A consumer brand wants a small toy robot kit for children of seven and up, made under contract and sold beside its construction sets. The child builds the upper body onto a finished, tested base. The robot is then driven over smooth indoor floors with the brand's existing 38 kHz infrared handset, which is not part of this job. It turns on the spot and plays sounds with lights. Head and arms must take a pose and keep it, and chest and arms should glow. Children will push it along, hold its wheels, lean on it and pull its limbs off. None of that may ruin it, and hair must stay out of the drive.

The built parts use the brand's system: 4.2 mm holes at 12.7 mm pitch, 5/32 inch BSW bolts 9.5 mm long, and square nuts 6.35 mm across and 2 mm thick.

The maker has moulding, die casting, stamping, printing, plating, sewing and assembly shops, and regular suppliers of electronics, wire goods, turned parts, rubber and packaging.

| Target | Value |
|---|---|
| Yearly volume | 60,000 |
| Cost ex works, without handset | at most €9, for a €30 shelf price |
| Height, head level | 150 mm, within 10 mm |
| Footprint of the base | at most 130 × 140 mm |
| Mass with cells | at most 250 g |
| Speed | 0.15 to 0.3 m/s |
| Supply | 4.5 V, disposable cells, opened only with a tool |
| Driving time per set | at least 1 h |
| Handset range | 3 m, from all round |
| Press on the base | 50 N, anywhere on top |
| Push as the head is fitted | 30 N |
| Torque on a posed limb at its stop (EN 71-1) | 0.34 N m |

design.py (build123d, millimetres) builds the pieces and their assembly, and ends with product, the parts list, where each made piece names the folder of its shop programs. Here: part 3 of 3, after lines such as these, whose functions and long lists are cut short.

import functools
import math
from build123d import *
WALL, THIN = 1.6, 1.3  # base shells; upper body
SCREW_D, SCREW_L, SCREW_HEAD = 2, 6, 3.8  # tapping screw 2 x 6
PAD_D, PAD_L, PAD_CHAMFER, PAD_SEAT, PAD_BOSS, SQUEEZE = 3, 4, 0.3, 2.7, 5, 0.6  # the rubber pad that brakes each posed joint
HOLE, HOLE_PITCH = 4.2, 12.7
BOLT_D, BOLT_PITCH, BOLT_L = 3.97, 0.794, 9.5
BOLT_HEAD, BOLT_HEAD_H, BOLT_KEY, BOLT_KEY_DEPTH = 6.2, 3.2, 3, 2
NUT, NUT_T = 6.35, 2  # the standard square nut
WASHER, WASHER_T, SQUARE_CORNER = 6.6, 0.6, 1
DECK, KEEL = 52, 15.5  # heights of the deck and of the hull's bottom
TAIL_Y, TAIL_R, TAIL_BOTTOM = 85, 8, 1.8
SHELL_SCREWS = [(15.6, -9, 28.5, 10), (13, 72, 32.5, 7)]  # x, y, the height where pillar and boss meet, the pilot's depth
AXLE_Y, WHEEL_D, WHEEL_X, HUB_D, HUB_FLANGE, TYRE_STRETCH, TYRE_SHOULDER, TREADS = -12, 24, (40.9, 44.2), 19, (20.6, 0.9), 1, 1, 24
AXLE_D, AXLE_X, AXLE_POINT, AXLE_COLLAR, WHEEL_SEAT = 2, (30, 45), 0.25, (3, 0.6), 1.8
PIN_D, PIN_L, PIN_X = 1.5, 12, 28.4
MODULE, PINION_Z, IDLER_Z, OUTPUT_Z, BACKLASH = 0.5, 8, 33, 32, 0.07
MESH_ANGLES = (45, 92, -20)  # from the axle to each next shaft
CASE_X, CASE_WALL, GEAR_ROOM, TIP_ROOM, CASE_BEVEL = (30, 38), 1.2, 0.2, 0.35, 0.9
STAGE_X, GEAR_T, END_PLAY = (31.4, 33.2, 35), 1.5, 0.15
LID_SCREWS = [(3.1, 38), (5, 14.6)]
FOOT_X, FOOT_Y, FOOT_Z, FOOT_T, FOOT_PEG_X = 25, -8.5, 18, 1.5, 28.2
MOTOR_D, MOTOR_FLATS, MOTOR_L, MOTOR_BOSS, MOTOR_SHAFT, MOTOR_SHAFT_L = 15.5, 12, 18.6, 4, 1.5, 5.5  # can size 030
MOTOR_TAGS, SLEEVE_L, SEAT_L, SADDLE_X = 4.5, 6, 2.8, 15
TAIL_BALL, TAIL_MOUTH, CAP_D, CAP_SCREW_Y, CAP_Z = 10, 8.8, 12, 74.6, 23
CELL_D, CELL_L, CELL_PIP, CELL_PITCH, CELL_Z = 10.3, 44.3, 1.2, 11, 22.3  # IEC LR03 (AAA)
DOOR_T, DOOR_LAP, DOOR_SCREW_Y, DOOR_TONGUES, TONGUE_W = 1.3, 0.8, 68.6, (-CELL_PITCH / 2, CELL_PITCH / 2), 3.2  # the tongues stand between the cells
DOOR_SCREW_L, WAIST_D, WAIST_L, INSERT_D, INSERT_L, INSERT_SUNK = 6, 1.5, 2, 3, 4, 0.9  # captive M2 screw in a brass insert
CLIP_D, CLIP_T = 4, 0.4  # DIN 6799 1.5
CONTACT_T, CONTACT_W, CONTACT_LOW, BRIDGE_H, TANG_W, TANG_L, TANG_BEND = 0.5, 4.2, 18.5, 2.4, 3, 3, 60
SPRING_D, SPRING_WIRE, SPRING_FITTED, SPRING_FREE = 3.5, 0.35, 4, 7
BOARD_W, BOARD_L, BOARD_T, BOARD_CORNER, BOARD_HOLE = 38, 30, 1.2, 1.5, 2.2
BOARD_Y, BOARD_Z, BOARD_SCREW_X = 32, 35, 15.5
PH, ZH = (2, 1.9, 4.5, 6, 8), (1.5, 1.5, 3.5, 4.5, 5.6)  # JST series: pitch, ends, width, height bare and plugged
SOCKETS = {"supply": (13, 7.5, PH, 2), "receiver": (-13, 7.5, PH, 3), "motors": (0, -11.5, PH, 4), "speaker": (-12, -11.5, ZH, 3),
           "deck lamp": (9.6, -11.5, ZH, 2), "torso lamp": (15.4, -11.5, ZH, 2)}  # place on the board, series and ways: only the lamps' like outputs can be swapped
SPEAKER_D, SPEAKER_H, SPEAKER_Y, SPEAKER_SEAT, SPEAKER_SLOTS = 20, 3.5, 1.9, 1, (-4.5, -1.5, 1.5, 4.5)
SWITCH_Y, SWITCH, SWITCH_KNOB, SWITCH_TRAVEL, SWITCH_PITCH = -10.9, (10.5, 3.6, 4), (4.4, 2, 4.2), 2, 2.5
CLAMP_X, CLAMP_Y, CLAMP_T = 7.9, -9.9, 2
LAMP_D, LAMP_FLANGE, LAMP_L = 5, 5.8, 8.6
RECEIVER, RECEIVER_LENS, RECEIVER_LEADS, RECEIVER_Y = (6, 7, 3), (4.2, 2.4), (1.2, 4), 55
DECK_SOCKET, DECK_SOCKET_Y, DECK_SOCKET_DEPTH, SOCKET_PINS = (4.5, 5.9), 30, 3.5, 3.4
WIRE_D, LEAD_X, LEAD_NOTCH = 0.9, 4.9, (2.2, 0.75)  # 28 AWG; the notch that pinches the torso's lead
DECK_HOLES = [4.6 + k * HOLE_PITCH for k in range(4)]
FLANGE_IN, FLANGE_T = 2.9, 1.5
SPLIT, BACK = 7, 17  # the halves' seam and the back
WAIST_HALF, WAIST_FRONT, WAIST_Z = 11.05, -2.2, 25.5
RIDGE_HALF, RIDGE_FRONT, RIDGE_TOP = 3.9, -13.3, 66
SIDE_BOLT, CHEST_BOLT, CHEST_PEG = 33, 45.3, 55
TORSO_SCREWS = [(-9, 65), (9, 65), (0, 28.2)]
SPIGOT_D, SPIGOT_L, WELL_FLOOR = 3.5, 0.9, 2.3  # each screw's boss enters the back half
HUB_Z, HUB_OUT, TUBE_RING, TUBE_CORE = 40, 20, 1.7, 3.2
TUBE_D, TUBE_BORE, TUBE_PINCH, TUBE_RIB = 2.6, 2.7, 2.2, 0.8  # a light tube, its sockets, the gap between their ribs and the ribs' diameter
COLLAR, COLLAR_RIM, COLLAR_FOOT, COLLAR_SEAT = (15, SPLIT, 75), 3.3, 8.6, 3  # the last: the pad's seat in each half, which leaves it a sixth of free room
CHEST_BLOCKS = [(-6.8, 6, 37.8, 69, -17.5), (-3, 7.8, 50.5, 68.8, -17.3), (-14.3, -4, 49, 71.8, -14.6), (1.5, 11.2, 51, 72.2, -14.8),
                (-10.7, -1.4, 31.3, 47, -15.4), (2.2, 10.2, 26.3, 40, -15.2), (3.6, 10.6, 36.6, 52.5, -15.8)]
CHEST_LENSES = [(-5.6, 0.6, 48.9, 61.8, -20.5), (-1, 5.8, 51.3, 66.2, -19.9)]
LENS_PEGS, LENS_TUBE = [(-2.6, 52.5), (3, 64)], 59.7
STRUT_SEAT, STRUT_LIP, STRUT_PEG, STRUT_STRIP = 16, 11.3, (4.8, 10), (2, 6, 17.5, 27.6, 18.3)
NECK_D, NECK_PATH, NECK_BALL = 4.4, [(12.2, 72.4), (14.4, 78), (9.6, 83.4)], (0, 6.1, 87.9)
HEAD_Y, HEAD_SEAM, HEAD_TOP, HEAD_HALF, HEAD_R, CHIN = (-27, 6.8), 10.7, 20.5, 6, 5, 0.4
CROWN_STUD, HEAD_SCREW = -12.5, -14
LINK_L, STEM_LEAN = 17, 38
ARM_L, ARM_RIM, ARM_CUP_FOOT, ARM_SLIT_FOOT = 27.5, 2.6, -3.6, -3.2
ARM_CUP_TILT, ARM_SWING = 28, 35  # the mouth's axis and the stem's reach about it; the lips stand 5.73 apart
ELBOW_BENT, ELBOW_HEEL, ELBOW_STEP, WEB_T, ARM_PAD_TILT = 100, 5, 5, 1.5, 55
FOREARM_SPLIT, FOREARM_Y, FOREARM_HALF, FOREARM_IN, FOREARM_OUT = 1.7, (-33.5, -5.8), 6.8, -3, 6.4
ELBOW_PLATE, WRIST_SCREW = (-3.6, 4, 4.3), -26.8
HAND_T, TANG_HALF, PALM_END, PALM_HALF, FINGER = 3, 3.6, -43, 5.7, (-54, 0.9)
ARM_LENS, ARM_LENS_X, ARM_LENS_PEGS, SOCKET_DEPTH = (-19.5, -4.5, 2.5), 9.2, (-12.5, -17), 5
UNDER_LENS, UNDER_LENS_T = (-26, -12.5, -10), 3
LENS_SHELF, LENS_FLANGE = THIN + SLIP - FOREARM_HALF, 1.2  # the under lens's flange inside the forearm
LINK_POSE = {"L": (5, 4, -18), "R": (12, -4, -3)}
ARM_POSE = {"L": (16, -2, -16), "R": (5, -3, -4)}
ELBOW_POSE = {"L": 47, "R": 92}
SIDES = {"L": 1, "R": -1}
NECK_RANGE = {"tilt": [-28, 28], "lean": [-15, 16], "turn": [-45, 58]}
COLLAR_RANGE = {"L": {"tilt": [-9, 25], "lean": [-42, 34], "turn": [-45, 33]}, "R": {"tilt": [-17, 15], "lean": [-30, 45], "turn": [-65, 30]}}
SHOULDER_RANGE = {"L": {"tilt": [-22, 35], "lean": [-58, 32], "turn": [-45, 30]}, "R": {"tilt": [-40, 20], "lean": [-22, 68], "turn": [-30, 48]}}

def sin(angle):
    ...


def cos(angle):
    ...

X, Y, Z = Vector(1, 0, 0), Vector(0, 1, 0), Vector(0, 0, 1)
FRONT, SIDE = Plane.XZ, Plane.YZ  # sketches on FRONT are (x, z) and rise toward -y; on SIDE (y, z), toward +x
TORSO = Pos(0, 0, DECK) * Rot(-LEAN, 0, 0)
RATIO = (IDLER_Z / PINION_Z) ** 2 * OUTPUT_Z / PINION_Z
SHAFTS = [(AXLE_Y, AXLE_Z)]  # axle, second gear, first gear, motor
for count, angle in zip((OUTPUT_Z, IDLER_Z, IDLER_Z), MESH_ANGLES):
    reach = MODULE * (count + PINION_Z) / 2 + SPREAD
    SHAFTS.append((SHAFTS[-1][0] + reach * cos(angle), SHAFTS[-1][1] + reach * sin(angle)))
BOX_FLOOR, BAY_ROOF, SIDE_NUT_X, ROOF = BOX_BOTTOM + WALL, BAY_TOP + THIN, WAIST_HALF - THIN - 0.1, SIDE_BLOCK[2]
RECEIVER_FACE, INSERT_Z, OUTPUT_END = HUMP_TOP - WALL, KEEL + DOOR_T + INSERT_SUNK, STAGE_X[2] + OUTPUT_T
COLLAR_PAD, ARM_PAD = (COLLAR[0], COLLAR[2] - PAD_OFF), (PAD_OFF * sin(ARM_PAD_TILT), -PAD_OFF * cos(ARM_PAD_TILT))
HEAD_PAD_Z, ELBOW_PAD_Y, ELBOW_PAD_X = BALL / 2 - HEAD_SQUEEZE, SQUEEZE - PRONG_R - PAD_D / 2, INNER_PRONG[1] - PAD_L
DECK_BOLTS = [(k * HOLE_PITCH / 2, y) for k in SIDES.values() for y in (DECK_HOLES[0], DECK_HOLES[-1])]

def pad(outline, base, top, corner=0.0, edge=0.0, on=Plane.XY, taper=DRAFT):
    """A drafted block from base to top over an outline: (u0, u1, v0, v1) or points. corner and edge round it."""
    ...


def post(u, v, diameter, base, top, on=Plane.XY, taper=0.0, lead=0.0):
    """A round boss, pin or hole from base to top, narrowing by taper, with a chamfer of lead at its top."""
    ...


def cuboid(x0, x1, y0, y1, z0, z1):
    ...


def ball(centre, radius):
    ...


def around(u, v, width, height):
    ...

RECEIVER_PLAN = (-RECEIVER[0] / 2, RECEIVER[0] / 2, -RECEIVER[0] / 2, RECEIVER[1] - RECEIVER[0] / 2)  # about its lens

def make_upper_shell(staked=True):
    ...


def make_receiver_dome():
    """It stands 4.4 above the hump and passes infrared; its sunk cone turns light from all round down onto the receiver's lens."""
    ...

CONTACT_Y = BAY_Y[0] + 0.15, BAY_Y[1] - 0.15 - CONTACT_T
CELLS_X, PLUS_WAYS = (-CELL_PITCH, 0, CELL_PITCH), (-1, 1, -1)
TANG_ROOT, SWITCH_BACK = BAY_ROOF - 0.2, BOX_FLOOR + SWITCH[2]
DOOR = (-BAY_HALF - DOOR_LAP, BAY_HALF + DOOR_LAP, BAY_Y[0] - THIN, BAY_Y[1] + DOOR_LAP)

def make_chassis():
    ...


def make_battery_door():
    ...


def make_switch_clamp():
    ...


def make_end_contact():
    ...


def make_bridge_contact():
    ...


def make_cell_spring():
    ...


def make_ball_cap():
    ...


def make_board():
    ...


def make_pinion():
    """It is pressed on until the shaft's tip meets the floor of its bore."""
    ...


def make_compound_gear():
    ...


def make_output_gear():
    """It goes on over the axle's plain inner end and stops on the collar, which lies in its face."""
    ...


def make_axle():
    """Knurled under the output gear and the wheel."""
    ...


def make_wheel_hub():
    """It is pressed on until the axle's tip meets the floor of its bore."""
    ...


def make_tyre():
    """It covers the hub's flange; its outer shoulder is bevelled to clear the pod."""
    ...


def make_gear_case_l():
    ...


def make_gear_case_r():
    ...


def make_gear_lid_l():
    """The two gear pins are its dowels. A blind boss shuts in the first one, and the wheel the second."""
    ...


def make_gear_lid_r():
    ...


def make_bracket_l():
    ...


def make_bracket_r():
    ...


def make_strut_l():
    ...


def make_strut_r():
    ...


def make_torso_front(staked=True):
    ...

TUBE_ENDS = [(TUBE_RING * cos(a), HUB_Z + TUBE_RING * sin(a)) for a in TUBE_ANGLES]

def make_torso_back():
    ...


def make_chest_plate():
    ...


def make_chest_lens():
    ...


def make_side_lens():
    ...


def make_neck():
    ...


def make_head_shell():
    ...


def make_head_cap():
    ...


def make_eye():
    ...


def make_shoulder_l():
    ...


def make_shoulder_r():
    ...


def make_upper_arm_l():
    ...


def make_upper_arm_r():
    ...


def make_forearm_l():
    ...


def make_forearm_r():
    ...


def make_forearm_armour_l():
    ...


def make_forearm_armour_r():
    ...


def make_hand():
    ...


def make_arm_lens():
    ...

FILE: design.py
def make_under_lens():
    y0, y1, low = UNDER_LENS
    with BuildPart() as lens:
        for way in (1, -1):
            add(pad((y0, y1, low, LENS_SHELF + 1), 0, way * UNDER_LENS_T / 2, 1.4, 0.6, SIDE))
            add(pad((y0 - 1, y1 + 1, LENS_SHELF, LENS_SHELF + LENS_FLANGE), 0, way * UNDER_LENS_T / 2, 0.3, on=SIDE))
    return lens.part


def make_friction_pad():
    with BuildPart() as rubber:
        Cylinder(PAD_D / 2, PAD_L, align=(Align.CENTER, Align.CENTER, Align.MIN))
        chamfer(rubber.edges().filter_by(GeomType.CIRCLE), PAD_CHAMFER)
    return rubber.part


# ================================================================ Meccano bolts, nuts and washers
def make_bolt():
    with BuildPart() as bolt:
        add(post(0, 0, BOLT_D, 0, -BOLT_L, lead=0.4))
        Cylinder(BOLT_HEAD / 2, BOLT_HEAD_H, align=(Align.CENTER, Align.CENTER, Align.MIN))
        fillet(bolt.edges().sort_by(Axis.Z)[-1], 0.6)
        with BuildSketch(Plane.XY.offset(BOLT_HEAD_H)):
            RegularPolygon(BOLT_KEY / 2, 6, major_radius=False)
        extrude(amount=-BOLT_KEY_DEPTH, mode=Mode.SUBTRACT)
    return bolt.part


def square(side, thick, hole):
    with BuildPart() as plate:
        with BuildSketch():
            RectangleRounded(side, side, SQUARE_CORNER)
            Circle(hole / 2, mode=Mode.SUBTRACT)
        extrude(amount=thick)
    return plate.part


def make_nut():
    return square(NUT, NUT_T, BOLT_D)


def make_washer():
    return square(WASHER, WASHER_T, HOLE)


# ================================================================ places
def posed(side, at, angles):
    out, roll, swing = angles
    return Pos(at) * Rot(0, 0, SIDES[side] * out) * Rot(0, SIDES[side] * roll, 0) * Rot(swing, 0, 0)


COLLARS = {s: (TORSO * Pos(k * COLLAR[0], *COLLAR[1:])).position for s, k in SIDES.items()}
LINK = {s: posed(s, COLLARS[s], LINK_POSE[s]) for s in SIDES}
ARM = {s: posed(s, (LINK[s] * Pos(k * LINK_L, 0, 0)).position, ARM_POSE[s]) for s, k in SIDES.items()}
ELBOW = {s: ARM[s] * Pos(0, 0, -ARM_L) * Rot(90 - ELBOW_POSE[s], 0, 0) for s in SIDES}
FLIP = {"L": Location(), "R": Rot(0, 180, 0)}  # turns a piece that both arms share over for the right one
HEAD = Pos((TORSO * Pos(NECK_BALL)).position)


def on_shaft(side, k, x, turned=0.0):
    """A place on a drive's shaft k, with z pointing outward."""
    return Plane((SIDES[side] * x, *SHAFTS[k]), x_dir=Y, z_dir=X * SIDES[side]).location * Rot(0, 0, SIDES[side] * turned)


def facing(at, way):
    return Plane(at, z_dir=way).location


PHASES = [0.0]  # turns each gear so that its teeth stand in the gaps of the one before
for count, angle in zip((OUTPUT_Z, IDLER_Z, IDLER_Z), MESH_ANGLES):
    PHASES.append(angle + 180 - (0.5 - (angle - PHASES[-1]) * count / 360) * 360 / PINION_Z)
BOARD = Pos(0, BOARD_Y, BOARD_Z)
CELL_WAYS = [(x, way, CONTACT_Y[1] - SPRING_FITTED if way < 0 else CONTACT_Y[0] + CONTACT_T + SPRING_FITTED) for x, way in zip(CELLS_X, PLUS_WAYS)]  # x, way of plus, y of minus
BOLT_SEATS = [*(Pos(x, y, DECK + FLANGE_T) for x, y in DECK_BOLTS),
              *(TORSO * Pos(k * STRUT_SEAT, SPLIT, SIDE_BOLT) * Rot(0, k * 90, 0) for k in SIDES.values()),
              TORSO * Pos(0, CHEST_BLOCKS[0][4], CHEST_BOLT) * Rot(90, 0, 0)]
NUT_DEPTHS = [FLANGE_T + WALL] * 4 + [STRUT_SEAT - SIDE_NUT_X] * 2 + [RIDGE_FRONT + THIN - CHEST_BLOCKS[0][4]]
SCREWS = {
    "shell": [facing((k * x, y, z - 2.4), -Z) for x, y, z, _ in SHELL_SCREWS for k in SIDES.values()],
    **{f"lid {s}": [facing((k * (CASE_X[1] + CASE_WALL), y, z), X * k) for y, z in LID_SCREWS] for s, k in SIDES.items()},
    "foot": [Pos(k * FOOT_X, FOOT_Y, FOOT_Z + FOOT_T) for k in SIDES.values()],
    "board": [BOARD * Pos(k * BOARD_SCREW_X, 0, BOARD_T) for k in SIDES.values()],
    "cap": [Pos(0, CAP_SCREW_Y, CAP_Z + THIN)],
    "switch": [Pos(k * CLAMP_X, CLAMP_Y, SWITCH_BACK + CLAMP_T) for k in SIDES.values()],
    "torso": [TORSO * facing((x, SPLIT + WELL_FLOOR, z), Y) for x, z in TORSO_SCREWS],
    "head": [HEAD * facing((0, HEAD_SCREW, HEAD_SEAM - 1.4), -Z)],
    **{f"wrist {s}": [ELBOW[s] * facing((k * (FOREARM_IN + 1), WRIST_SCREW, 0), X * -k)] for s, k in SIDES.items()},
}
PADS = {
    "neck": HEAD * Pos(0, 0, HEAD_PAD_Z),
    **{f"collar {s}": TORSO * facing((k * COLLAR_PAD[0], SPLIT - PAD_L / 2, COLLAR_PAD[1]), Y) for s, k in SIDES.items()},
    **{f"shoulder {s}": ARM[s] * facing((k * ARM_PAD[0], -PAD_L / 2, ARM_PAD[1]), Y) for s, k in SIDES.items()},
    **{f"elbow {s}": ELBOW[s] * facing((k * ELBOW_PAD_X, ELBOW_PAD_Y, 0), X * k) for s, k in SIDES.items()},
}
PAD_OF = {use: f"Friction pad-{n}" for n, use in enumerate(PADS, 1)}
SCREW_USES = [use for use, places in SCREWS.items() for _ in places]


def screws(use):
    return [f"Screw-{k + 1}" for k, its in enumerate(SCREW_USES) if its == use]


def way_of(place, way):
    return (place * Pos(way)).position - place.position


# ================================================================ light tubes and wires
LEAD_Y = SPLIT + LEAD_NOTCH[1] / 2
TUBE_LOOPS = {  # from the small of the back outward
    "R": [(-2, 52, 77), (-3, 69, 87), (-8, 79, 94), (-18, 86, 102), (-30, 89, 109), (-38, 85, 110), (-42, 74, 106), (-43, 58, 99)],
    "L": [(2, 56, 77), (3, 77, 88), (5, 91, 95), (8, 100, 105), (14, 102, 119), (22, 96, 123), (33, 87, 118), (41, 77, 112), (44, 50, 102)],
    "chest": [(0, 54, 72), (0, 66, 71), (0, 84, 75), (2, 92, 85), (8, 92, 93), (20, 72, 101), (24, 48, 106), (24, 31, 110), (21, 17, 113)],
}


def cable(d, finish, start, points, end):
    """A smooth run from start to end, each (body, point, direction), through points on the frame."""
    run = [Vector(start[1]), *map(Vector, points), Vector(end[1])]
    between = [["frame", b, ((b - a).normalized() + (c - b).normalized()).normalized()] for a, b, c in zip(run, run[1:], run[2:])]
    return {"d": d, "finish": finish, "through": [list(start), *between, list(end)]}


def light_tube(socket, loop, body, place, mouth, way):
    x, z = socket
    tube = cable(TUBE_D, "#ff5426 plastic", ("frame", (TORSO * Pos(x, HUB_OUT + 0.5, z)).position, way_of(TORSO, Y)), loop, (body, (place * Pos(mouth)).position, way_of(place, way)))
    tube["through"].insert(0, ["frame", (TORSO * Pos(x, HUB_OUT - SOCKET_DEPTH + 0.3, z)).position, way_of(TORSO, Y)])
    tube["through"].append([body, (place * Pos(Vector(mouth) + way * (SOCKET_DEPTH - 0.3))).position, way_of(place, way)])
    return tube


LIGHT_TUBES = [light_tube(TUBE_ENDS[0], TUBE_LOOPS["R"], "right forearm", ELBOW["R"], (-ARM_LENS_X, ARM_LENS[1], 0), -Y),
               light_tube(TUBE_ENDS[1], TUBE_LOOPS["L"], "left forearm", ELBOW["L"], (ARM_LENS_X, ARM_LENS[1], 0), -Y),
               light_tube(TUBE_ENDS[2], TUBE_LOOPS["chest"], "frame", TORSO, (CHEST_LENSES[1][1] + 0.4, CHEST_BLOCKS[0][4] - TUBE_D / 2, LENS_TUBE), -X)]


def wire(colour, socket, pin, points, end, way):
    """From a plug on the board, pin pitches from the middle of its row, to a solder tag."""
    x, y, series, _ = SOCKETS[socket]
    return cable(WIRE_D, f"{colour} plastic", ("frame", (x + pin * series[0], BOARD_Y + y, BOARD_Z + BOARD_T + series[-1]), Z), points, ("frame", end, way))


def tang(x, y):
    """Where a wire is soldered to a contact's bent tang."""
    return x, y + 1 + 2 * sin(TANG_BEND), TANG_ROOT + 0.9 + 2 * cos(TANG_BEND)


POLES, LAMP_POLES = (("red", 1), ("black", -1)), (("black", 1), ("red", -1))
SWITCH_TOP, TAG_X, DECK_PLUG = SWITCH_BACK + 2.5, CASE_X[0] - MOTOR_L - 2, DECK - DECK_SOCKET_DEPTH
WIRES = [  # those to the upper shell lie in loops, so that it lifts 40 mm for their plugs
    *[wire(colour, "motors", k * (1 + p / 2), [(k * (2.2 + p), 16.6, 47.6), (k * (3 + p), 12, 43), (k * (4.5 + p / 2), 8, 33 - 4.5 * p)],
           (k * TAG_X, SHAFTS[3][0], SHAFTS[3][1] - p * MOTOR_TAGS), X * k) for k in SIDES.values() for colour, p in POLES],
    *[wire(colour, "speaker", p, [(p - 11.5, 16.4, 46), (p - 7.5, 13, 40), (2 * p - 1.5, 11, 25)], (3 * p, SPEAKER_Y + 7, BOX_FLOOR + SPEAKER_SEAT + 2.1), -Z) for colour, p in POLES],
    *[wire(colour, "deck lamp", -p / 2, [(9.2 - p / 2, 16.4, 46), (8 - p / 2, 10, 42), (7 - p / 2, -2, 36), (p / 2 + 6, -13, 32), (0, -17 - p / 2, 31), (-5 - p / 2, -12, 32), (-2 - p / 2, -1, 35.5)],
           (0, DECK_HOLES[0] - 1.27 * p, DECK - WALL - 5), Z) for colour, p in LAMP_POLES],
    *[wire(colour, "torso lamp", -p / 2, [(11.5, 23 + p / 2, 45.6), (2, 27 + p / 2, 42), (p / 2 - 6, 37, 40), (p / 2 - 5, 50, 38), (-0.5, 55 - p / 2, 36.5), (4 - p / 2, 49, 38), (1 - p / 2, 37, 39.5)],
           (0, DECK_SOCKET_Y + p, DECK_PLUG - SOCKET_PINS), Z) for colour, p in LAMP_POLES],
    *[cable(WIRE_D, f"{colour} plastic", ("frame", (0, DECK_SOCKET_Y + p, DECK_PLUG + PH[-1]), Z), [(1.5 + p / 2, 25.5, 61), (3.5 + p / 2, 18, 62.5),
            *((TORSO * Pos(x + p / 2, y, z)).position for x, y, z in ((LEAD_X, LEAD_Y, WAIST_Z - 4), (LEAD_X, LEAD_Y, WAIST_Z + 0.6), (LEAD_X, LEAD_Y, WAIST_Z + 4), (3, 4.5, 34)))],
            ("frame", (TORSO * Pos(1.27 * p, SPLIT - 5, HUB_Z - 0.3)).position, way_of(TORSO, Z))) for colour, p in LAMP_POLES],
    *[wire(colour, "receiver", p, [(2 * p - 13, 44, 47.8), (p - 12, 51, 43), (p - 8, 60, 36), (-3, 69 - 1.2 * p, 34), (1 - 1.5 * p, 69 - p, 40), (-2.2 * p, 63, 43)],
           (-2.54 * p, RECEIVER_Y + RECEIVER_PLAN[3] + RECEIVER_LEADS[0], RECEIVER_FACE - RECEIVER[2] / 2 - RECEIVER_LEADS[1]), Z) for colour, p in (("red", 1), ("black", 0), ("yellow", -1))],
    wire("black", "supply", -0.5, [(12.5, 44, 47.8), (12, 51, 42), (7, 57, 34), (-4, 59, 32.5), (-10, 63.5, 35.5)], tang(-CELL_PITCH, CONTACT_Y[1]), Y * 0.5 - Z),
    wire("red", "supply", 0.5, [(13, 35, 48), (9, 27, 48.8), (6, 16, 48.8), (1, 8, 36), (0, -9, 22)], (0, SWITCH_Y, SWITCH_TOP), -Z),
    cable(WIRE_D, "red plastic", ("frame", tang(CELL_PITCH, CONTACT_Y[0]), Z - Y), [(8.5, 13.5, 34), (2, 9, 32), (2.5, -8, 21)], ("frame", (SWITCH_PITCH, SWITCH_Y, SWITCH_TOP), -Z)),
    cable(WIRE_D, "black plastic", ("frame", tang(1 - CELL_PITCH, CONTACT_Y[1]), Z - Y), [(-9, 62, 32.5), (-8, 55, 30.5), (-6, 22, 30.5), (-2.5, 11, 30.5), (-2.5, -8, 21)],
          ("frame", (-SWITCH_PITCH, SWITCH_Y, SWITCH_TOP), -Z)),
]


# ================================================================ bought parts
def make_screw():
    with BuildPart() as screw:
        with BuildSketch(Plane.XZ):
            Polygon((0, -SCREW_L), (0.2, -SCREW_L), (SCREW_D / 2, 1.6 - SCREW_L), (SCREW_D / 2, 0), (SCREW_HEAD / 2, 0), (SCREW_HEAD / 2, 0.96), (1.3, 1.66), (0, 1.66), align=None)
        revolve()
        with BuildSketch(Plane.XY.offset(1.66)):
            Rectangle(2, 0.45)
            Rectangle(0.45, 2)
        extrude(amount=-0.8, mode=Mode.SUBTRACT)
    return screw.part


def make_door_screw():
    """Its waist runs free in the door. The clip on the waist keeps it there, and lifts the door open as the screw comes out."""
    with BuildPart() as screw:
        add(post(0, 0, SCREW_D, -WAIST_L, -DOOR_SCREW_L, lead=0.2))
        add([post(0, 0, WAIST_D, 0, -WAIST_L), post(0, 0, 2 * SCREW_D, 0, 1.6, lead=0.5)])
        with BuildSketch(Plane.XY.offset(1.6)):
            Rectangle(2, 0.45)
            Rectangle(0.45, 2)
        extrude(amount=-0.8, mode=Mode.SUBTRACT)
    return screw.part

def make_door_clip():
    with BuildPart() as clip:
        with BuildSketch():
            Circle(CLIP_D / 2)
            Circle(WAIST_D / 2, mode=Mode.SUBTRACT)
            Rectangle(CLIP_D, WAIST_D - 0.2, align=(Align.MIN, Align.CENTER), mode=Mode.SUBTRACT)
        extrude(amount=CLIP_T)
    return clip.part


def make_insert():
    with BuildPart() as insert:
        Cylinder(INSERT_D / 2, INSERT_L, align=(Align.CENTER, Align.CENTER, Align.MAX))
        Hole(SCREW_D / 2)
    return insert.part


def make_gear_pin():
    with BuildPart() as pin:
        Cylinder(PIN_D / 2, PIN_L, align=(Align.CENTER, Align.CENTER, Align.MIN))
        chamfer(pin.edges().filter_by(GeomType.CIRCLE), 0.15)
    return pin.part


def make_motor():
    """Can, bearing bosses and solder tags; the front face lies at z = 0."""
    with BuildPart() as motor:
        with BuildSketch():
            Circle(MOTOR_D / 2)
            Rectangle(MOTOR_FLATS, MOTOR_D, mode=Mode.INTERSECT)
        extrude(amount=-MOTOR_L)
        add(post(0, 0, MOTOR_BOSS, -MOTOR_L - 1, CASE_WALL))
        add([cuboid(-0.75, 0.75, y - 0.2, y + 0.2, -MOTOR_L - 2, -MOTOR_L) for y in (-MOTOR_TAGS, MOTOR_TAGS)])
        add(post(0, 0, MOTOR_SHAFT + 0.04, CASE_WALL, -MOTOR_L), mode=Mode.SUBTRACT)
    return motor.part


def make_motor_shaft():
    return post(0, 0, MOTOR_SHAFT, -MOTOR_L + 0.1, MOTOR_SHAFT_L, lead=0.2)


def make_tail_ball():
    return ball((0, 0, 0), TAIL_BALL / 2)


def make_cell():
    with BuildPart() as cell:
        Cylinder(CELL_D / 2, CELL_L - CELL_PIP, align=(Align.CENTER, Align.CENTER, Align.MIN))
        chamfer(cell.edges().filter_by(GeomType.CIRCLE), 0.4)
        add(post(0, 0, 3.7, 1, CELL_L))
    return cell.part


def make_speaker():
    with BuildPart() as speaker:
        with BuildSketch(Plane.XZ):
            r = SPEAKER_D / 2
            Polygon((0, 0.5), (r - 1.6, 0.5), (r - 1.6, 0), (r, 0), (r, 1.8), (r - 4, 2.2), (r - 4.5, SPEAKER_H), (0, SPEAKER_H), align=None)
        revolve()
    return speaker.part


def make_switch():
    length, width, height = SWITCH
    with BuildPart() as switch:
        Box(length, width, height, align=(Align.CENTER, Align.CENTER, Align.MIN))
        add([cuboid(*around(x, 0, 0.8, 0.4), height, height + 2.5) for x in (-SWITCH_PITCH, 0, SWITCH_PITCH)])
        add(cuboid(*around(0, 0, SWITCH_KNOB[0] + SWITCH_TRAVEL + 1, SWITCH_KNOB[1] + 0.7), 0.4, 1.6), mode=Mode.SUBTRACT)
        add(cuboid(*around(0, 0, SWITCH_KNOB[0] + SWITCH_TRAVEL, SWITCH_KNOB[1] + 0.1), 0, 1), mode=Mode.SUBTRACT)
    return switch.part


def make_switch_knob():
    length, width, out = SWITCH_KNOB
    with BuildPart() as knob:
        add(cuboid(*around(0, 0, length, width), -out, 1))
        add(cuboid(*around(0, 0, length + 0.9, width + 0.6), 0.45, 1.55))
        add([post(x, -out, 0.7, -width, width, FRONT) for x in (-1.3, 0, 1.3)], mode=Mode.SUBTRACT)
    return knob.part


def make_lamp():
    with BuildPart() as lamp:
        Cylinder(LAMP_D / 2, LAMP_L, align=(Align.CENTER, Align.CENTER, Align.MIN))
        fillet(lamp.edges().sort_by(Axis.Z)[-1], LAMP_D / 2 - 0.1)
        add(post(0, 0, LAMP_FLANGE, 0, 1))
        add([cuboid(*around(x, 0, 0.5, 0.5), -4, 0) for x in (-1.27, 1.27)])
    return lamp.part


def make_receiver():
    """The lens stands on z = 0; the leads are bent down. Case and pins as TSOP34838: output at +x, ground, supply at -x."""
    (lens_d, lens_h), (out, down), middle, end = RECEIVER_LENS, RECEIVER_LEADS, -RECEIVER[2] / 2, RECEIVER_PLAN[3]
    with BuildPart() as receiver:
        add(post(0, 0, lens_d, 0, lens_h))
        fillet(receiver.edges().sort_by(Axis.Z)[-1], lens_d / 2 - 0.1)
        add(cuboid(*RECEIVER_PLAN, -RECEIVER[2], 0))
        for x in (-2.54, 0, 2.54):
            add([cuboid(x - 0.25, x + 0.25, end, end + out, middle - 0.2, middle + 0.2), cuboid(*around(x, end + out, 0.5, 0.4), middle - down, middle + 0.2)])
    return receiver.part


def connector(series, ways):
    """A JST header with its keyed plug in it."""
    pitch, ends, width, bare, plugged_h = series
    with BuildPart() as plugged:
        Box(pitch * ways + ends, width, bare, align=(Align.CENTER, Align.CENTER, Align.MIN))
        add(cuboid(*around(0, 0, pitch * ways + ends - 0.1, width - 1.1), bare, plugged_h))
        add(cuboid(*around(0, -width / 2, 1, 1.2), 2.5, bare), mode=Mode.SUBTRACT)
    return plugged.part


def make_connector():
    return connector(*SOCKETS["supply"][2:])


def make_deck_connector():
    with BuildPart() as plugged:
        add(connector(PH, 2))
        add([cuboid(*around(x, 0, 0.5, 0.5), -SOCKET_PINS, 0) for x in (-1, 1)])
    return plugged.part


def make_receiver_connector():
    return connector(*SOCKETS["receiver"][2:])


def make_motor_connector():
    return connector(*SOCKETS["motors"][2:])


def make_speaker_connector():
    return connector(*SOCKETS["speaker"][2:])


def make_lamp_connector():
    return connector(*SOCKETS["deck lamp"][2:])


if __name__ == "__main__":
    screw, bolt, nut, washer, pin, cell, spring, lamp = make_screw(), make_bolt(), make_nut(), make_washer(), make_gear_pin(), make_cell(), make_cell_spring(), make_lamp()
    motor, shaft, pinion, compound, output = make_motor(), make_motor_shaft(), make_pinion(), make_compound_gear(), make_output_gear()
    axle, hub, tyre, end, bridge, plug = make_axle(), make_wheel_hub(), make_tyre(), make_end_contact(), make_bridge_contact(), make_lamp_connector()
    hand, arm_lens, under_lens, friction_pad = make_hand(), make_arm_lens(), make_under_lens(), make_friction_pad()
    assembly = Compound(children=[
        Location() * make_chassis(),  # Chassis-1
        Location() * make_upper_shell(),  # Upper shell-1
        Location() * make_battery_door(),  # Battery door-1
        facing((0, DOOR_SCREW_Y, INSERT_Z), -Z) * make_insert(),  # Insert-1
        facing((0, DOOR_SCREW_Y, KEEL), -Z) * make_door_screw(),  # Door screw-1
        Pos(0, DOOR_SCREW_Y, KEEL + WAIST_L - CLIP_T) * make_door_clip(),  # Door clip-1
        Location() * make_gear_case_l(),  # Left gear case-1
        Location() * make_gear_case_r(),  # Right gear case-1
        Location() * make_gear_lid_l(),  # Left gear lid-1
        Location() * make_gear_lid_r(),  # Right gear lid-1
        *[on_shaft(s, 3, CASE_X[0]) * motor for s in SIDES],  # Motor
        *[on_shaft(s, 3, CASE_X[0]) * shaft for s in SIDES],  # Motor shaft
        *[on_shaft(s, 3, STAGE_X[0], PHASES[3]) * pinion for s in SIDES],  # Pinion
        *[on_shaft(s, k, STAGE_X[2 - k], PHASES[k]) * compound for s in SIDES for k in (2, 1)],  # Compound gear
        *[on_shaft(s, k, PIN_X) * pin for s in SIDES for k in (2, 1)],  # Gear pin
        *[on_shaft(s, 0, STAGE_X[2], PHASES[0]) * output for s in SIDES],  # Output gear
        *[on_shaft(s, 0, AXLE_X[0]) * axle for s in SIDES],  # Axle
        *[on_shaft(s, 0, WHEEL_X[0]) * hub for s in SIDES],  # Wheel hub
        *[on_shaft(s, 0, WHEEL_X[0]) * tyre for s in SIDES],  # Tyre
        Pos(0, TAIL_Y, TAIL_BALL / 2) * make_tail_ball(),  # Tail ball-1
        Location() * make_ball_cap(),  # Ball cap-1
        *[Pos(x, y + CONTACT_T, 0) * FRONT.location * end for x, y in zip((CELL_PITCH, -CELL_PITCH), CONTACT_Y)],  # End contact
        *[Pos(x, y + CONTACT_T, 0) * FRONT.location * bridge for x, y in zip((-CELL_PITCH, 0), CONTACT_Y)],  # Bridge contact
        *[facing((x, y, CELL_Z), Y * -way) * spring for x, way, y in CELL_WAYS],  # Cell spring
        *[facing((x, y, CELL_Z), Y * way) * cell for x, way, y in CELL_WAYS],  # Cell
        BOARD * make_board(),  # Board-1
        BOARD * Pos(*SOCKETS["supply"][:2], BOARD_T) * make_connector(),  # Connector-1
        BOARD * Pos(*SOCKETS["receiver"][:2], BOARD_T) * make_receiver_connector(),  # Receiver connector-1
        BOARD * Pos(*SOCKETS["motors"][:2], BOARD_T) * make_motor_connector(),  # Motor connector-1
        BOARD * Pos(*SOCKETS["speaker"][:2], BOARD_T) * make_speaker_connector(),  # Speaker connector-1
        *[BOARD * Pos(*SOCKETS[use][:2], BOARD_T) * plug for use in ("deck lamp", "torso lamp")],  # Lamp connector
        Pos(0, SPEAKER_Y, BOX_FLOOR + SPEAKER_SEAT) * make_speaker(),  # Speaker-1
        Pos(0, SWITCH_Y, BOX_FLOOR) * make_switch(),  # Switch-1
        Pos(SWITCH_TRAVEL / 2, SWITCH_Y, BOX_FLOOR) * make_switch_knob(),  # Switch knob-1
        Location() * make_switch_clamp(),  # Switch clamp-1
        Pos(0, DECK_SOCKET_Y, DECK - DECK_SOCKET_DEPTH) * Rot(0, 0, 90) * make_deck_connector(),  # Deck connector-1
        Pos(0, RECEIVER_Y, RECEIVER_FACE) * make_receiver(),  # Receiver-1
        Pos(0, RECEIVER_Y, RECEIVER_FACE) * make_receiver_dome(),  # Receiver dome-1
        Pos(0, DECK_HOLES[0], DECK - WALL - 1) * Rot(0, 0, 90) * lamp,  # Lamp-1
        TORSO * Pos(0, SPLIT - 1, HUB_Z) * Rot(-90, 0, 0) * lamp,  # Lamp-2
        Location() * make_bracket_l(),  # Left bracket-1
        Location() * make_bracket_r(),  # Right bracket-1
        TORSO * make_strut_l(),  # Left strut-1
        TORSO * make_strut_r(),  # Right strut-1
        TORSO * make_torso_front(),  # Torso front-1
        TORSO * make_torso_back(),  # Torso back-1
        TORSO * make_chest_plate(),  # Chest plate-1
        TORSO * make_chest_lens(),  # Chest lens-1
        TORSO * make_side_lens(),  # Side lens-1
        TORSO * make_neck(),  # Neck-1
        HEAD * make_head_shell(),  # Head shell-1
        HEAD * make_head_cap(),  # Head cap-1
        HEAD * facing((0, HEAD_Y[0], HEAD_SEAM), -Y) * make_eye(),  # Eye-1
        LINK["L"] * make_shoulder_l(),  # Left shoulder-1
        LINK["R"] * make_shoulder_r(),  # Right shoulder-1
        ARM["L"] * make_upper_arm_l(),  # Left upper arm-1
        ARM["R"] * make_upper_arm_r(),  # Right upper arm-1
        ELBOW["L"] * make_forearm_l(),  # Left forearm-1
        ELBOW["R"] * make_forearm_r(),  # Right forearm-1
        ELBOW["L"] * make_forearm_armour_l(),  # Left forearm armour-1
        ELBOW["R"] * make_forearm_armour_r(),  # Right forearm armour-1
        *[ELBOW[s] * FLIP[s] * Pos(FOREARM_SPLIT, 0, 0) * hand for s in SIDES],  # Hand
        *[ELBOW[s] * FLIP[s] * arm_lens for s in SIDES],  # Arm lens
        *[ELBOW[s] * Pos(k * FOREARM_SPLIT, 0, 0) * under_lens for s, k in SIDES.items()],  # Under lens
        *[place * friction_pad for place in PADS.values()],  # Friction pad
        *[seat * washer for seat in BOLT_SEATS],  # Washer
        *[seat * Pos(0, 0, WASHER_T) * bolt for seat in BOLT_SEATS],  # Bolt
        *[seat * Pos(0, 0, -depth - NUT_T) * nut for seat, depth in zip(BOLT_SEATS, NUT_DEPTHS)],  # Nut
        *[place * screw for places in SCREWS.values() for place in places],  # Screw
    ])

    WHITE, DARK, RED = "#e4e4f0 plastic", "#38363a plastic", "#b80c14 plastic"
    MADE = {
        ("ABS", WHITE): ["Upper shell", "Left bracket", "Right bracket", "Left strut", "Right strut", "Chest plate", "Head shell",
                         "Left upper arm", "Right upper arm", "Left forearm armour", "Right forearm armour", "Hand"],
        ("ABS", DARK): ["Chassis", "Battery door", "Left gear case", "Right gear case", "Left gear lid", "Right gear lid", "Wheel hub", "Torso front", "Torso back",
                        "Switch clamp", "Left forearm", "Right forearm"],
        ("ABS", "chrome"): ["Head cap"],
        ("PC", RED): ["Chest lens", "Side lens", "Eye", "Arm lens", "Under lens"],
        ("PC", "#2a0a10 plastic"): ["Receiver dome"],
        ("acetal (POM)", WHITE): ["Left shoulder", "Right shoulder"],
        ("acetal (POM)", DARK): ["Neck"],
        ("acetal (POM)", "white plastic"): ["Pinion", "Output gear"],
        ("PA6", "#efe8d0 plastic"): ["Compound gear", "Ball cap"],
        ("rubber EPDM", "black rubber"): ["Friction pad"],
        ("rubber NR", "black rubber"): ["Tyre"],
        ("cold-heading steel C10C", "zinc steel"): ["Axle"],
        ("steel DC01", "blackened steel"): ["Washer"],
        ("brass C260", "nickel"): ["End contact", "Bridge contact"],
        ("spring steel", "nickel"): ["Cell spring"],
        ("FR4", "green plastic"): ["Board"],
    }
    SET = ["Upper shell", "Torso front", "End contact", "Bridge contact"]  # lugs staked hot over nuts; tangs bent over
    MOTOR, SLIDE_SWITCH = "DC motor size 030, 4.5 V, 10000 rpm, 0.9 A stalled, with a knurled shaft and 100 nF across its tags", "slide switch SPDT 6 V 2 A, break before make"
    HANDED = [("L", "left", "Left", 1), ("R", "right", "Right", 2)]
    TRAIN = ["wheel", "second gear", "first gear", "rotor"]
    PLUGS = ["Connector-1", "Receiver connector-1", "Motor connector-1", "Speaker connector-1", "Lamp connector-1", "Lamp connector-2"]
    SPRUNG = {"minus contact": "End contact-2", "front bridge": "Bridge contact-1", "rear bridge": "Bridge contact-2"}
    REARWARD = way_of(TORSO, Y)

    def put(copies, way, travel):
        return {"put": copies, "from": way, "travel": travel}

    product = {
        "name": "Spykee Micro toy robot",
        "yearly": 60000,
        "pieces": {
            **{name: {"folder": name.lower().replace(" ", "_"), "material": material, "finish": finish, **({"set": True} if name in SET else {})}
               for (material, finish), names in MADE.items() for name in names},
            **{name: {"folder": name.lower(), "material": material, "finish": "zinc steel",
                      "threads": [{"male": male, "d": BOLT_D, "pitch": BOLT_PITCH, "from": [0, 0, z0], "to": [0, 0, z1]}]}
               for name, material, male, z0, z1 in (("Bolt", "cold-heading steel C10C", True, -BOLT_L, -BOLT_PITCH), ("Nut", "steel DC01", False, 0, NUT_T))},
            "Screw": {"bought": "TAPPING 2x6"},
            "Door screw": {"bought": "captive pan head screw M2 x 6 with a waisted shank", "material": "steel", "finish": "zinc steel", "grams": 0.2,
                           "threads": [{"male": True, "d": SCREW_D, "pitch": 0.4, "from": [0, 0, -WAIST_L], "to": [0, 0, -DOOR_SCREW_L]}]},
            "Door clip": {"bought": "DIN6799 1.5"},
            "Insert": {"bought": "INSERT M2x4"},
            "Gear pin": {"bought": "ISO2338 1.5x12"},
            "Cell": {"bought": "CELL AAA", "grams": 11.5},
            "Lamp": {"bought": "LED 5", "finish": "clear"},
            "Motor": {"bought": MOTOR, "material": "steel", "finish": "zinc steel", "grams": 10.5},
            "Motor shaft": {"bought": MOTOR, "material": "steel", "finish": "steel", "grams": 0.3},
            "Tail ball": {"bought": "acetal ball 10", "material": "acetal (POM)", "finish": "dark grey plastic", "grams": 0.7},
            "Speaker": {"bought": "speaker 20 mm 32 ohm 0.5 W", "material": "steel", "finish": "black plastic", "grams": 2.2},
            "Switch": {"bought": SLIDE_SWITCH, "material": "steel", "finish": "zinc steel", "grams": 0.6},
            "Switch knob": {"bought": SLIDE_SWITCH, "material": "acetal (POM)", "finish": "white plastic", "grams": 0.1},
            "Receiver": {"bought": "infrared receiver 38 kHz 2.7 to 5.5 V", "material": "epoxy", "finish": "black plastic", "grams": 0.4},
            "Connector": {"bought": "JST PH 2-way header with plug, 2 A", "material": "PA6", "finish": "white plastic", "grams": 0.2},
            "Deck connector": {"bought": "JST PH 2-way header with plug, 2 A, wired at its pins", "material": "PA6", "finish": "white plastic", "grams": 0.2},
            "Receiver connector": {"bought": "JST PH 3-way header with plug, 2 A", "material": "PA6", "finish": "white plastic", "grams": 0.3},
            "Motor connector": {"bought": "JST PH 4-way header with plug, 2 A", "material": "PA6", "finish": "white plastic", "grams": 0.4},
            "Speaker connector": {"bought": "JST ZH 3-way header with plug, 1 A", "material": "PA6", "finish": "white plastic", "grams": 0.15},
            "Lamp connector": {"bought": "JST ZH 2-way header with plug, 1 A", "material": "PA6", "finish": "white plastic", "grams": 0.1},
        },
        "bodies": {
            "frame": ["Chassis-1"],
            "tail ball": ["Tail ball-1"],
            "switch": ["Switch knob-1"],
            "head": ["Head shell-1", "Head cap-1", "Eye-1", PAD_OF["neck"], *screws("head")],
            **{f"{word} {body}": copies for s, word, Word, n in HANDED for body, copies in {
                "wheel": [f"Axle-{n}", f"Output gear-{n}", f"Wheel hub-{n}", f"Tyre-{n}"],
                "second gear": [f"Compound gear-{2 * n}"],
                "first gear": [f"Compound gear-{2 * n - 1}"],
                "rotor": [f"Motor shaft-{n}", f"Pinion-{n}"],
                "shoulder": [f"{Word} shoulder-1"],
                "arm": [f"{Word} upper arm-1", PAD_OF[f"shoulder {s}"]],
                "forearm": [f"{Word} forearm-1", f"{Word} forearm armour-1", f"Hand-{n}", f"Arm lens-{n}", f"Under lens-{n}", PAD_OF[f"elbow {s}"], *screws(f"wrist {s}")],
            }.items()},
        },
        "joins": [
            *[[a, b, "press"] for s, word, Word, n in HANDED for a, b in (
                (f"Pinion-{n}", f"Motor shaft-{n}"), (f"Output gear-{n}", f"Axle-{n}"), (f"Wheel hub-{n}", f"Axle-{n}"), (f"Tyre-{n}", f"Wheel hub-{n}"),
                (f"Gear pin-{2 * n - 1}", f"{Word} gear case-1"), (f"Gear pin-{2 * n}", f"{Word} gear case-1"),
                (f"Motor-{n}", f"{Word} gear case-1"), (PAD_OF[f"collar {s}"], "Torso back-1"), (PAD_OF[f"shoulder {s}"], f"{Word} upper arm-1"),
                (PAD_OF[f"elbow {s}"], f"{Word} forearm-1"))],
            [PAD_OF["neck"], "Head cap-1", "press"], ["Insert-1", "Chassis-1", "press"],  # the insert is pressed in hot
            *[[contact, "Chassis-1", "stake"] for contact in ("End contact-1", *SPRUNG.values())],
            *[["Upper shell-1", f"Nut-{n}", "stake"] for n in (1, 2, 3, 4)],
            ["Torso front-1", "Nut-7", "stake"], ["Lamp-1", "Upper shell-1", "glue"], ["Lamp-2", "Torso back-1", "glue"],
            ["Chest lens-1", "Chest plate-1", "glue"], ["Side lens-1", "Chest plate-1", "glue"],
            *[[f"Arm lens-{n}", f"{Word} forearm armour-1", "glue"] for s, word, Word, n in HANDED],
            ["Speaker-1", "Chassis-1", "glue"], ["Deck connector-1", "Upper shell-1", "glue"], ["Receiver-1", "Upper shell-1", "glue"], ["Receiver dome-1", "Upper shell-1", "glue"],
            ["Cell spring-1", "End contact-2", "solder"], ["Cell spring-2", "Bridge contact-1", "solder"], ["Cell spring-3", "Bridge contact-2", "solder"],
            *[[plug, "Board-1", "solder"] for plug in PLUGS],
        ],
        # Each pad of the arms is squeezed 15 to 25%, has free room to swell into, and presses with about 10 N: an estimated 17 to 30 N mm of friction,
        # against 5 from an arm's weight and its tube. The head's pad presses straight toward its cup's mouth, so it is squeezed less than the fingers hold.
        # A ball's range ends where its stem lies along the cup's funnel, or the limb meets the body. Forced further with 75 to 180 N mm, head and arms
        # lever off their balls and snap on again; that strains their cups by 1.2 and 1.6%, less than ABS yields at.
        "joints": [
            *[{"name": f"{word} {body}", "type": "hinge", "on": "frame", "moves": f"{word} {body}", "at": on_shaft(s, k, STAGE_X[1]).position, "axis": X}
              for s, word, Word, n in HANDED for k, body in enumerate(TRAIN)],
            {"name": "tail ball", "type": "ball", "on": "frame", "moves": "tail ball", "at": [0, TAIL_Y, TAIL_BALL / 2], "axis": Z, "slack": True},  # it rolls on the floor
            {"name": "switch", "type": "slide", "on": "frame", "moves": "switch", "at": [0, SWITCH_Y, BOX_FLOOR], "axis": X, "range": [-SWITCH_TRAVEL, 0],
             "holds_by": ["Switch knob-1", "Switch-1"]},
            {"name": "neck", "type": "ball", "on": "frame", "moves": "head", "at": HEAD.position, "axis": Z, "range": NECK_RANGE, "holds_by": [PAD_OF["neck"], "Neck-1"]},
            *[joint for s, word, Word, n in HANDED for joint in (
                {"name": f"{word} collar", "type": "ball", "on": "frame", "moves": f"{word} shoulder", "at": LINK[s].position, "axis": way_of(LINK[s], X),
                 "range": COLLAR_RANGE[s], "holds_by": [PAD_OF[f"collar {s}"], f"{Word} shoulder-1"]},
                {"name": f"{word} shoulder", "type": "ball", "on": f"{word} shoulder", "moves": f"{word} arm", "at": ARM[s].position, "axis": way_of(ARM[s], X),
                 "range": SHOULDER_RANGE[s], "holds_by": [PAD_OF[f"shoulder {s}"], f"{Word} shoulder-1"]},
                {"name": f"{word} elbow", "type": "hinge", "on": f"{word} arm", "moves": f"{word} forearm", "at": ELBOW[s].position, "axis": way_of(ELBOW[s], -X),
                 "range": [-ELBOW_POSE[s], ELBOW_BENT - ELBOW_POSE[s]], "after": {f"{word} collar.turn": -30, f"{word} shoulder.turn": -25},
                 "holds_by": [PAD_OF[f"elbow {s}"], f"{Word} upper arm-1"]})],
        ],
        "stops": [{"joint": f"{word} elbow", "at": angle - ELBOW_POSE[s], "between": [f"{Word} forearm armour-1", f"{Word} upper arm-1"]}
                  for s, word, Word, n in HANDED for angle in (0, ELBOW_BENT)],
        "couples": [{"follows": f"{word} {TRAIN[k + 1]}", "drive": f"{word} {TRAIN[k]}", "ratio": -count / PINION_Z, "between": [gears[k + 1], gears[k]]}
                    for s, word, Word, n in HANDED for gears in [(f"Output gear-{n}", f"Compound gear-{2 * n}", f"Compound gear-{2 * n - 1}", f"Pinion-{n}")]
                    for k, count in enumerate((OUTPUT_Z, IDLER_Z, IDLER_Z))],
        # Each motor gives 0.45 mN m at 10,000 rpm and 2.1 stalled; the three stages pass on 73% of it.
        "drives": [{"joint": f"{word} wheel", "by": [f"Motor-{n}", f"Motor shaft-{n}"], "rated": round(0.00045 * RATIO * 0.73, 3), "peak": round(0.0021 * RATIO * 0.73, 3),
                    "speed": round(10000 * 6 / RATIO), "brake": False} for s, word, Word, n in HANDED],
        "tools": [{"on": f"Hand-{n}", "at": (ELBOW[s] * Pos(SIDES[s] * FOREARM_SPLIT, FINGER[0], 0)).position, "payload_kg": 0} for s, word, Word, n in HANDED],  # the hands don't grip
        "rolls": {"along": [0, -1, 0], "wheels": [[f"{word} wheel", f"Tyre-{n}"] for s, word, Word, n in HANDED]},
        # One rail: three AAA cells, 4.5 V, 0.5 A running and 1.8 A at most with both motors stalled. Plus runs from the front end contact
        # through the slide switch to the supply socket, a 1.1 A resettable fuse and a MOSFET that blocks reversed cells, so the switch cuts the drives;
        # minus comes from the rear end contact. The switch's middle tag goes to the board and its off tag to minus, so that, switched off,
        # the rail is tied down through that MOSFET and fuse, and the motors of a toy that is pushed along can't charge it.
        # Left and right motor: a bridge of four MOSFETs each, with a line to every gate, so that it switches with dead time and coasts when idle;
        # a 0.3 A resettable fuse each, which cuts off a held motor; and a pair of wires each in one four-way plug (2 A).
        # Speaker: a transistor. Deck lamp and torso lamp: one output of the controller, a resistor each; the torso's lead plugs into the deck.
        # Receiver: an input, by three wires: yellow to its pin 1 (output), black to 2 (ground), red to 3 (supply).
        # The three light tubes carry the torso lamp's light and no current. They are bought side-glow rod of soft clear TPU, 85 Shore A and 2.6 across,
        # cut to 152 (right arm), 194 (left arm) and 185 (chest), and the child pushes their ends between the sockets' ribs last of all.
        "cables": [*LIGHT_TUBES, *WIRES],
        "order": [
            *[step for s, word, Word, n in HANDED for out in [X * SIDES[s]] for step in (
                {"group": f"{word} motor", "steps": [{"put": [f"Motor-{n}", f"Motor shaft-{n}"]}, put([f"Pinion-{n}"], out, 8)]},
                {"group": f"{word} axle", "steps": [{"put": [f"Axle-{n}"]}, put([f"Output gear-{n}"], -out, 12)]},
                {"group": f"{word} wheel", "steps": [{"put": [f"Wheel hub-{n}"]}, put([f"Tyre-{n}"], out, 8)]},
                {"group": f"{word} drive", "steps": [
                    {"put": [f"{Word} gear case-1"]}, put([f"Gear pin-{2 * n - 1}", f"Gear pin-{2 * n}"], out, 14), put([f"@{word} motor"], -out, 16),
                    put([f"Compound gear-{2 * n - 1}"], out, 12), put([f"Compound gear-{2 * n}"], out, 12), put([f"@{word} axle"], out, 14),
                    put([f"{Word} gear lid-1"], out, 12), put(screws(f"lid {s}"), out, 12), put([f"@{word} wheel"], out, 10)]})],
            *[{"group": name, "steps": [{"put": [plate]}, put([f"Cell spring-{k + 1}"], Y * CELL_WAYS[k][1], 6)]} for k, (name, plate) in enumerate(SPRUNG.items())],
            {"group": "board", "steps": [{"put": ["Board-1"]}, put(PLUGS, Z, 10)]},
            {"group": "shell", "steps": [{"put": ["Upper shell-1"]}, put(["Nut-1", "Nut-2", "Nut-3", "Nut-4", "Receiver-1"], -Z, 50), put(["Lamp-1"], -Z, 50),
                                         put(["Deck connector-1", "Receiver dome-1"], Z, 12)]},
            {"put": ["Chassis-1"]},
            put(["Insert-1", "End contact-1"], -Z, 25), *[put([f"@{name}"], -Z, 25) for name in SPRUNG],
            put(["Switch-1", "Switch knob-1"], Z, 40), put(["Speaker-1", "Tail ball-1"], Z, 40), put(["Switch clamp-1", "Ball cap-1"], Z, 30),
            put(screws("switch") + screws("cap"), Z, 30),
            put(["@left drive"], Z, 45), put(["@right drive"], Z, 45), put(screws("foot"), Z, 30),
            put(["@board"], Z, 15), put(screws("board"), Z, 15), put(["@shell"], Z, 50), put(screws("shell"), -Z, 35),
            put(["Left bracket-1", "Right bracket-1"], Z, 15),
            put([f"Washer-{n}" for n in (1, 2, 3, 4)], Z, 45), put([f"Bolt-{n}" for n in (1, 2, 3, 4)], Z, 45),
            {"group": "torso front", "steps": [{"put": ["Torso front-1"]}, put(["Nut-7"], REARWARD, 25)]},
            {"group": "torso", "steps": [  # on a nest that also carries the two links, until the front closes their cups
                {"put": ["Torso back-1"]}, put([PAD_OF[f"collar {s}"] for s in SIDES], -REARWARD, 10),
                put(["Lamp-2", "Nut-5", "Nut-6", "Neck-1", "Left shoulder-1", "Right shoulder-1"], -REARWARD, 20),
                put(["@torso front"], -REARWARD, 25), put(screws("torso"), REARWARD, 20)]},
            put(["@torso"], way_of(TORSO, Z), 45),
            *[step for k, Word, n in ((1, "Left", 5), (-1, "Right", 6)) for step in (put([f"{Word} strut-1"], X * k, 12), put([f"Washer-{n}"], X * k, 12), put([f"Bolt-{n}"], X * k, 18))],
            {"group": "chest", "steps": [{"put": ["Chest plate-1"]}, put(["Chest lens-1", "Side lens-1"], -REARWARD, 10)]},
            put(["@chest"], -REARWARD, 15), put(["Washer-7"], -REARWARD, 10), put(["Bolt-7"], -REARWARD, 15),
            *[step for s, word, Word, n in HANDED for inward in [way_of(ELBOW[s], X * -SIDES[s])] for step in (
                {"group": f"{word} forearm", "steps": [{"put": [f"{Word} forearm armour-1"]}, put([f"Arm lens-{n}"], -inward, 8), put([f"Hand-{n}", f"Under lens-{n}"], inward, 10)]},
                {"group": f"{word} inner half", "steps": [{"put": [f"{Word} forearm-1"]}, put([PAD_OF[f"elbow {s}"]], -inward, 8)]},
                {"group": f"{word} arm", "steps": [{"put": [f"{Word} upper arm-1"]}, put([PAD_OF[f"shoulder {s}"]], way_of(ARM[s], Y), 10),
                                                    put([f"@{word} forearm"], way_of(ARM[s], -Z), 15), put([f"@{word} inner half"], inward, 12), put(screws(f"wrist {s}"), inward, 12)]},
                put([f"@{word} arm"], way_of(ARM[s], X * SIDES[s] * sin(ARM_CUP_TILT) - Z * cos(ARM_CUP_TILT)), 7))],
            {"group": "head cap", "steps": [{"put": ["Head cap-1"]}, put([PAD_OF["neck"]], -Z, 8)]},
            {"group": "head", "steps": [{"put": ["Head shell-1"]}, put(["Eye-1"], Z, 8), put(["@head cap"], Z, 15), put(screws("head"), -Z, 20)]},
            put(["@head"], Z, 15),
            put(["Cell-1", "Cell-2", "Cell-3"], -Z, 25),
            {"group": "door", "steps": [{"put": ["Battery door-1"]}, put(["Door screw-1"], -Z, 10), put(["Door clip-1"], -X, 6)]},
            {"put": ["@door"], "turn": {"at": [0, DOOR[2], KEEL + WALL], "axis": X, "angle": -8}, "path": [[0, 1.4, -0.2], [0, 2, -20]]},
        ],
        "show": [
            {"light": True, "move": {"roll": 170}, "seconds": 1.2},
            {"move": {"neck.turn": -35, "neck.lean": 15, "right collar.turn": -50, "right shoulder.turn": -25, "right elbow": -20, "left shoulder.turn": 25, "left elbow": 50},
             "seconds": 1.2},
            {"move": {"neck.turn": 35, "neck.lean": 0, "right collar.turn": -35, "right shoulder.turn": -15, "right shoulder.tilt": -25, "right elbow": -80,
                      "left collar.turn": -40, "left shoulder.turn": -35, "left shoulder.tilt": 15, "left elbow": -20}, "seconds": 1.4},
            {"move": {joint: 0 for joint in ("neck.turn", *(f"{word} {part}" for _, word, _, _ in HANDED for part in ("collar.turn", "shoulder.turn", "shoulder.tilt", "elbow")))},
             "seconds": 1.2},
            {"move": {"roll": 0}, "seconds": 1.2},
        ],
        "spec": {
            "size": [None, None, 150], "volts": 4.5,
            "grams": 210,
            "loads": [{"on": "Upper shell-1", "newtons": 50, "way": -Z, "at": [0, DECK_HOLES[1], DECK]},  # a child leans on it
                      {"on": "Neck-1", "newtons": 30, "way": -Z, "at": HEAD.position},  # for a moment, as the head is snapped on
                      *[{"joint": f"{word} elbow", "newtons": round(340 / -FINGER[0], 1)} for s, word, Word, n in HANDED]],  # at the fingertips: EN 71-1's 0.34 N m against the stop
        },
    }
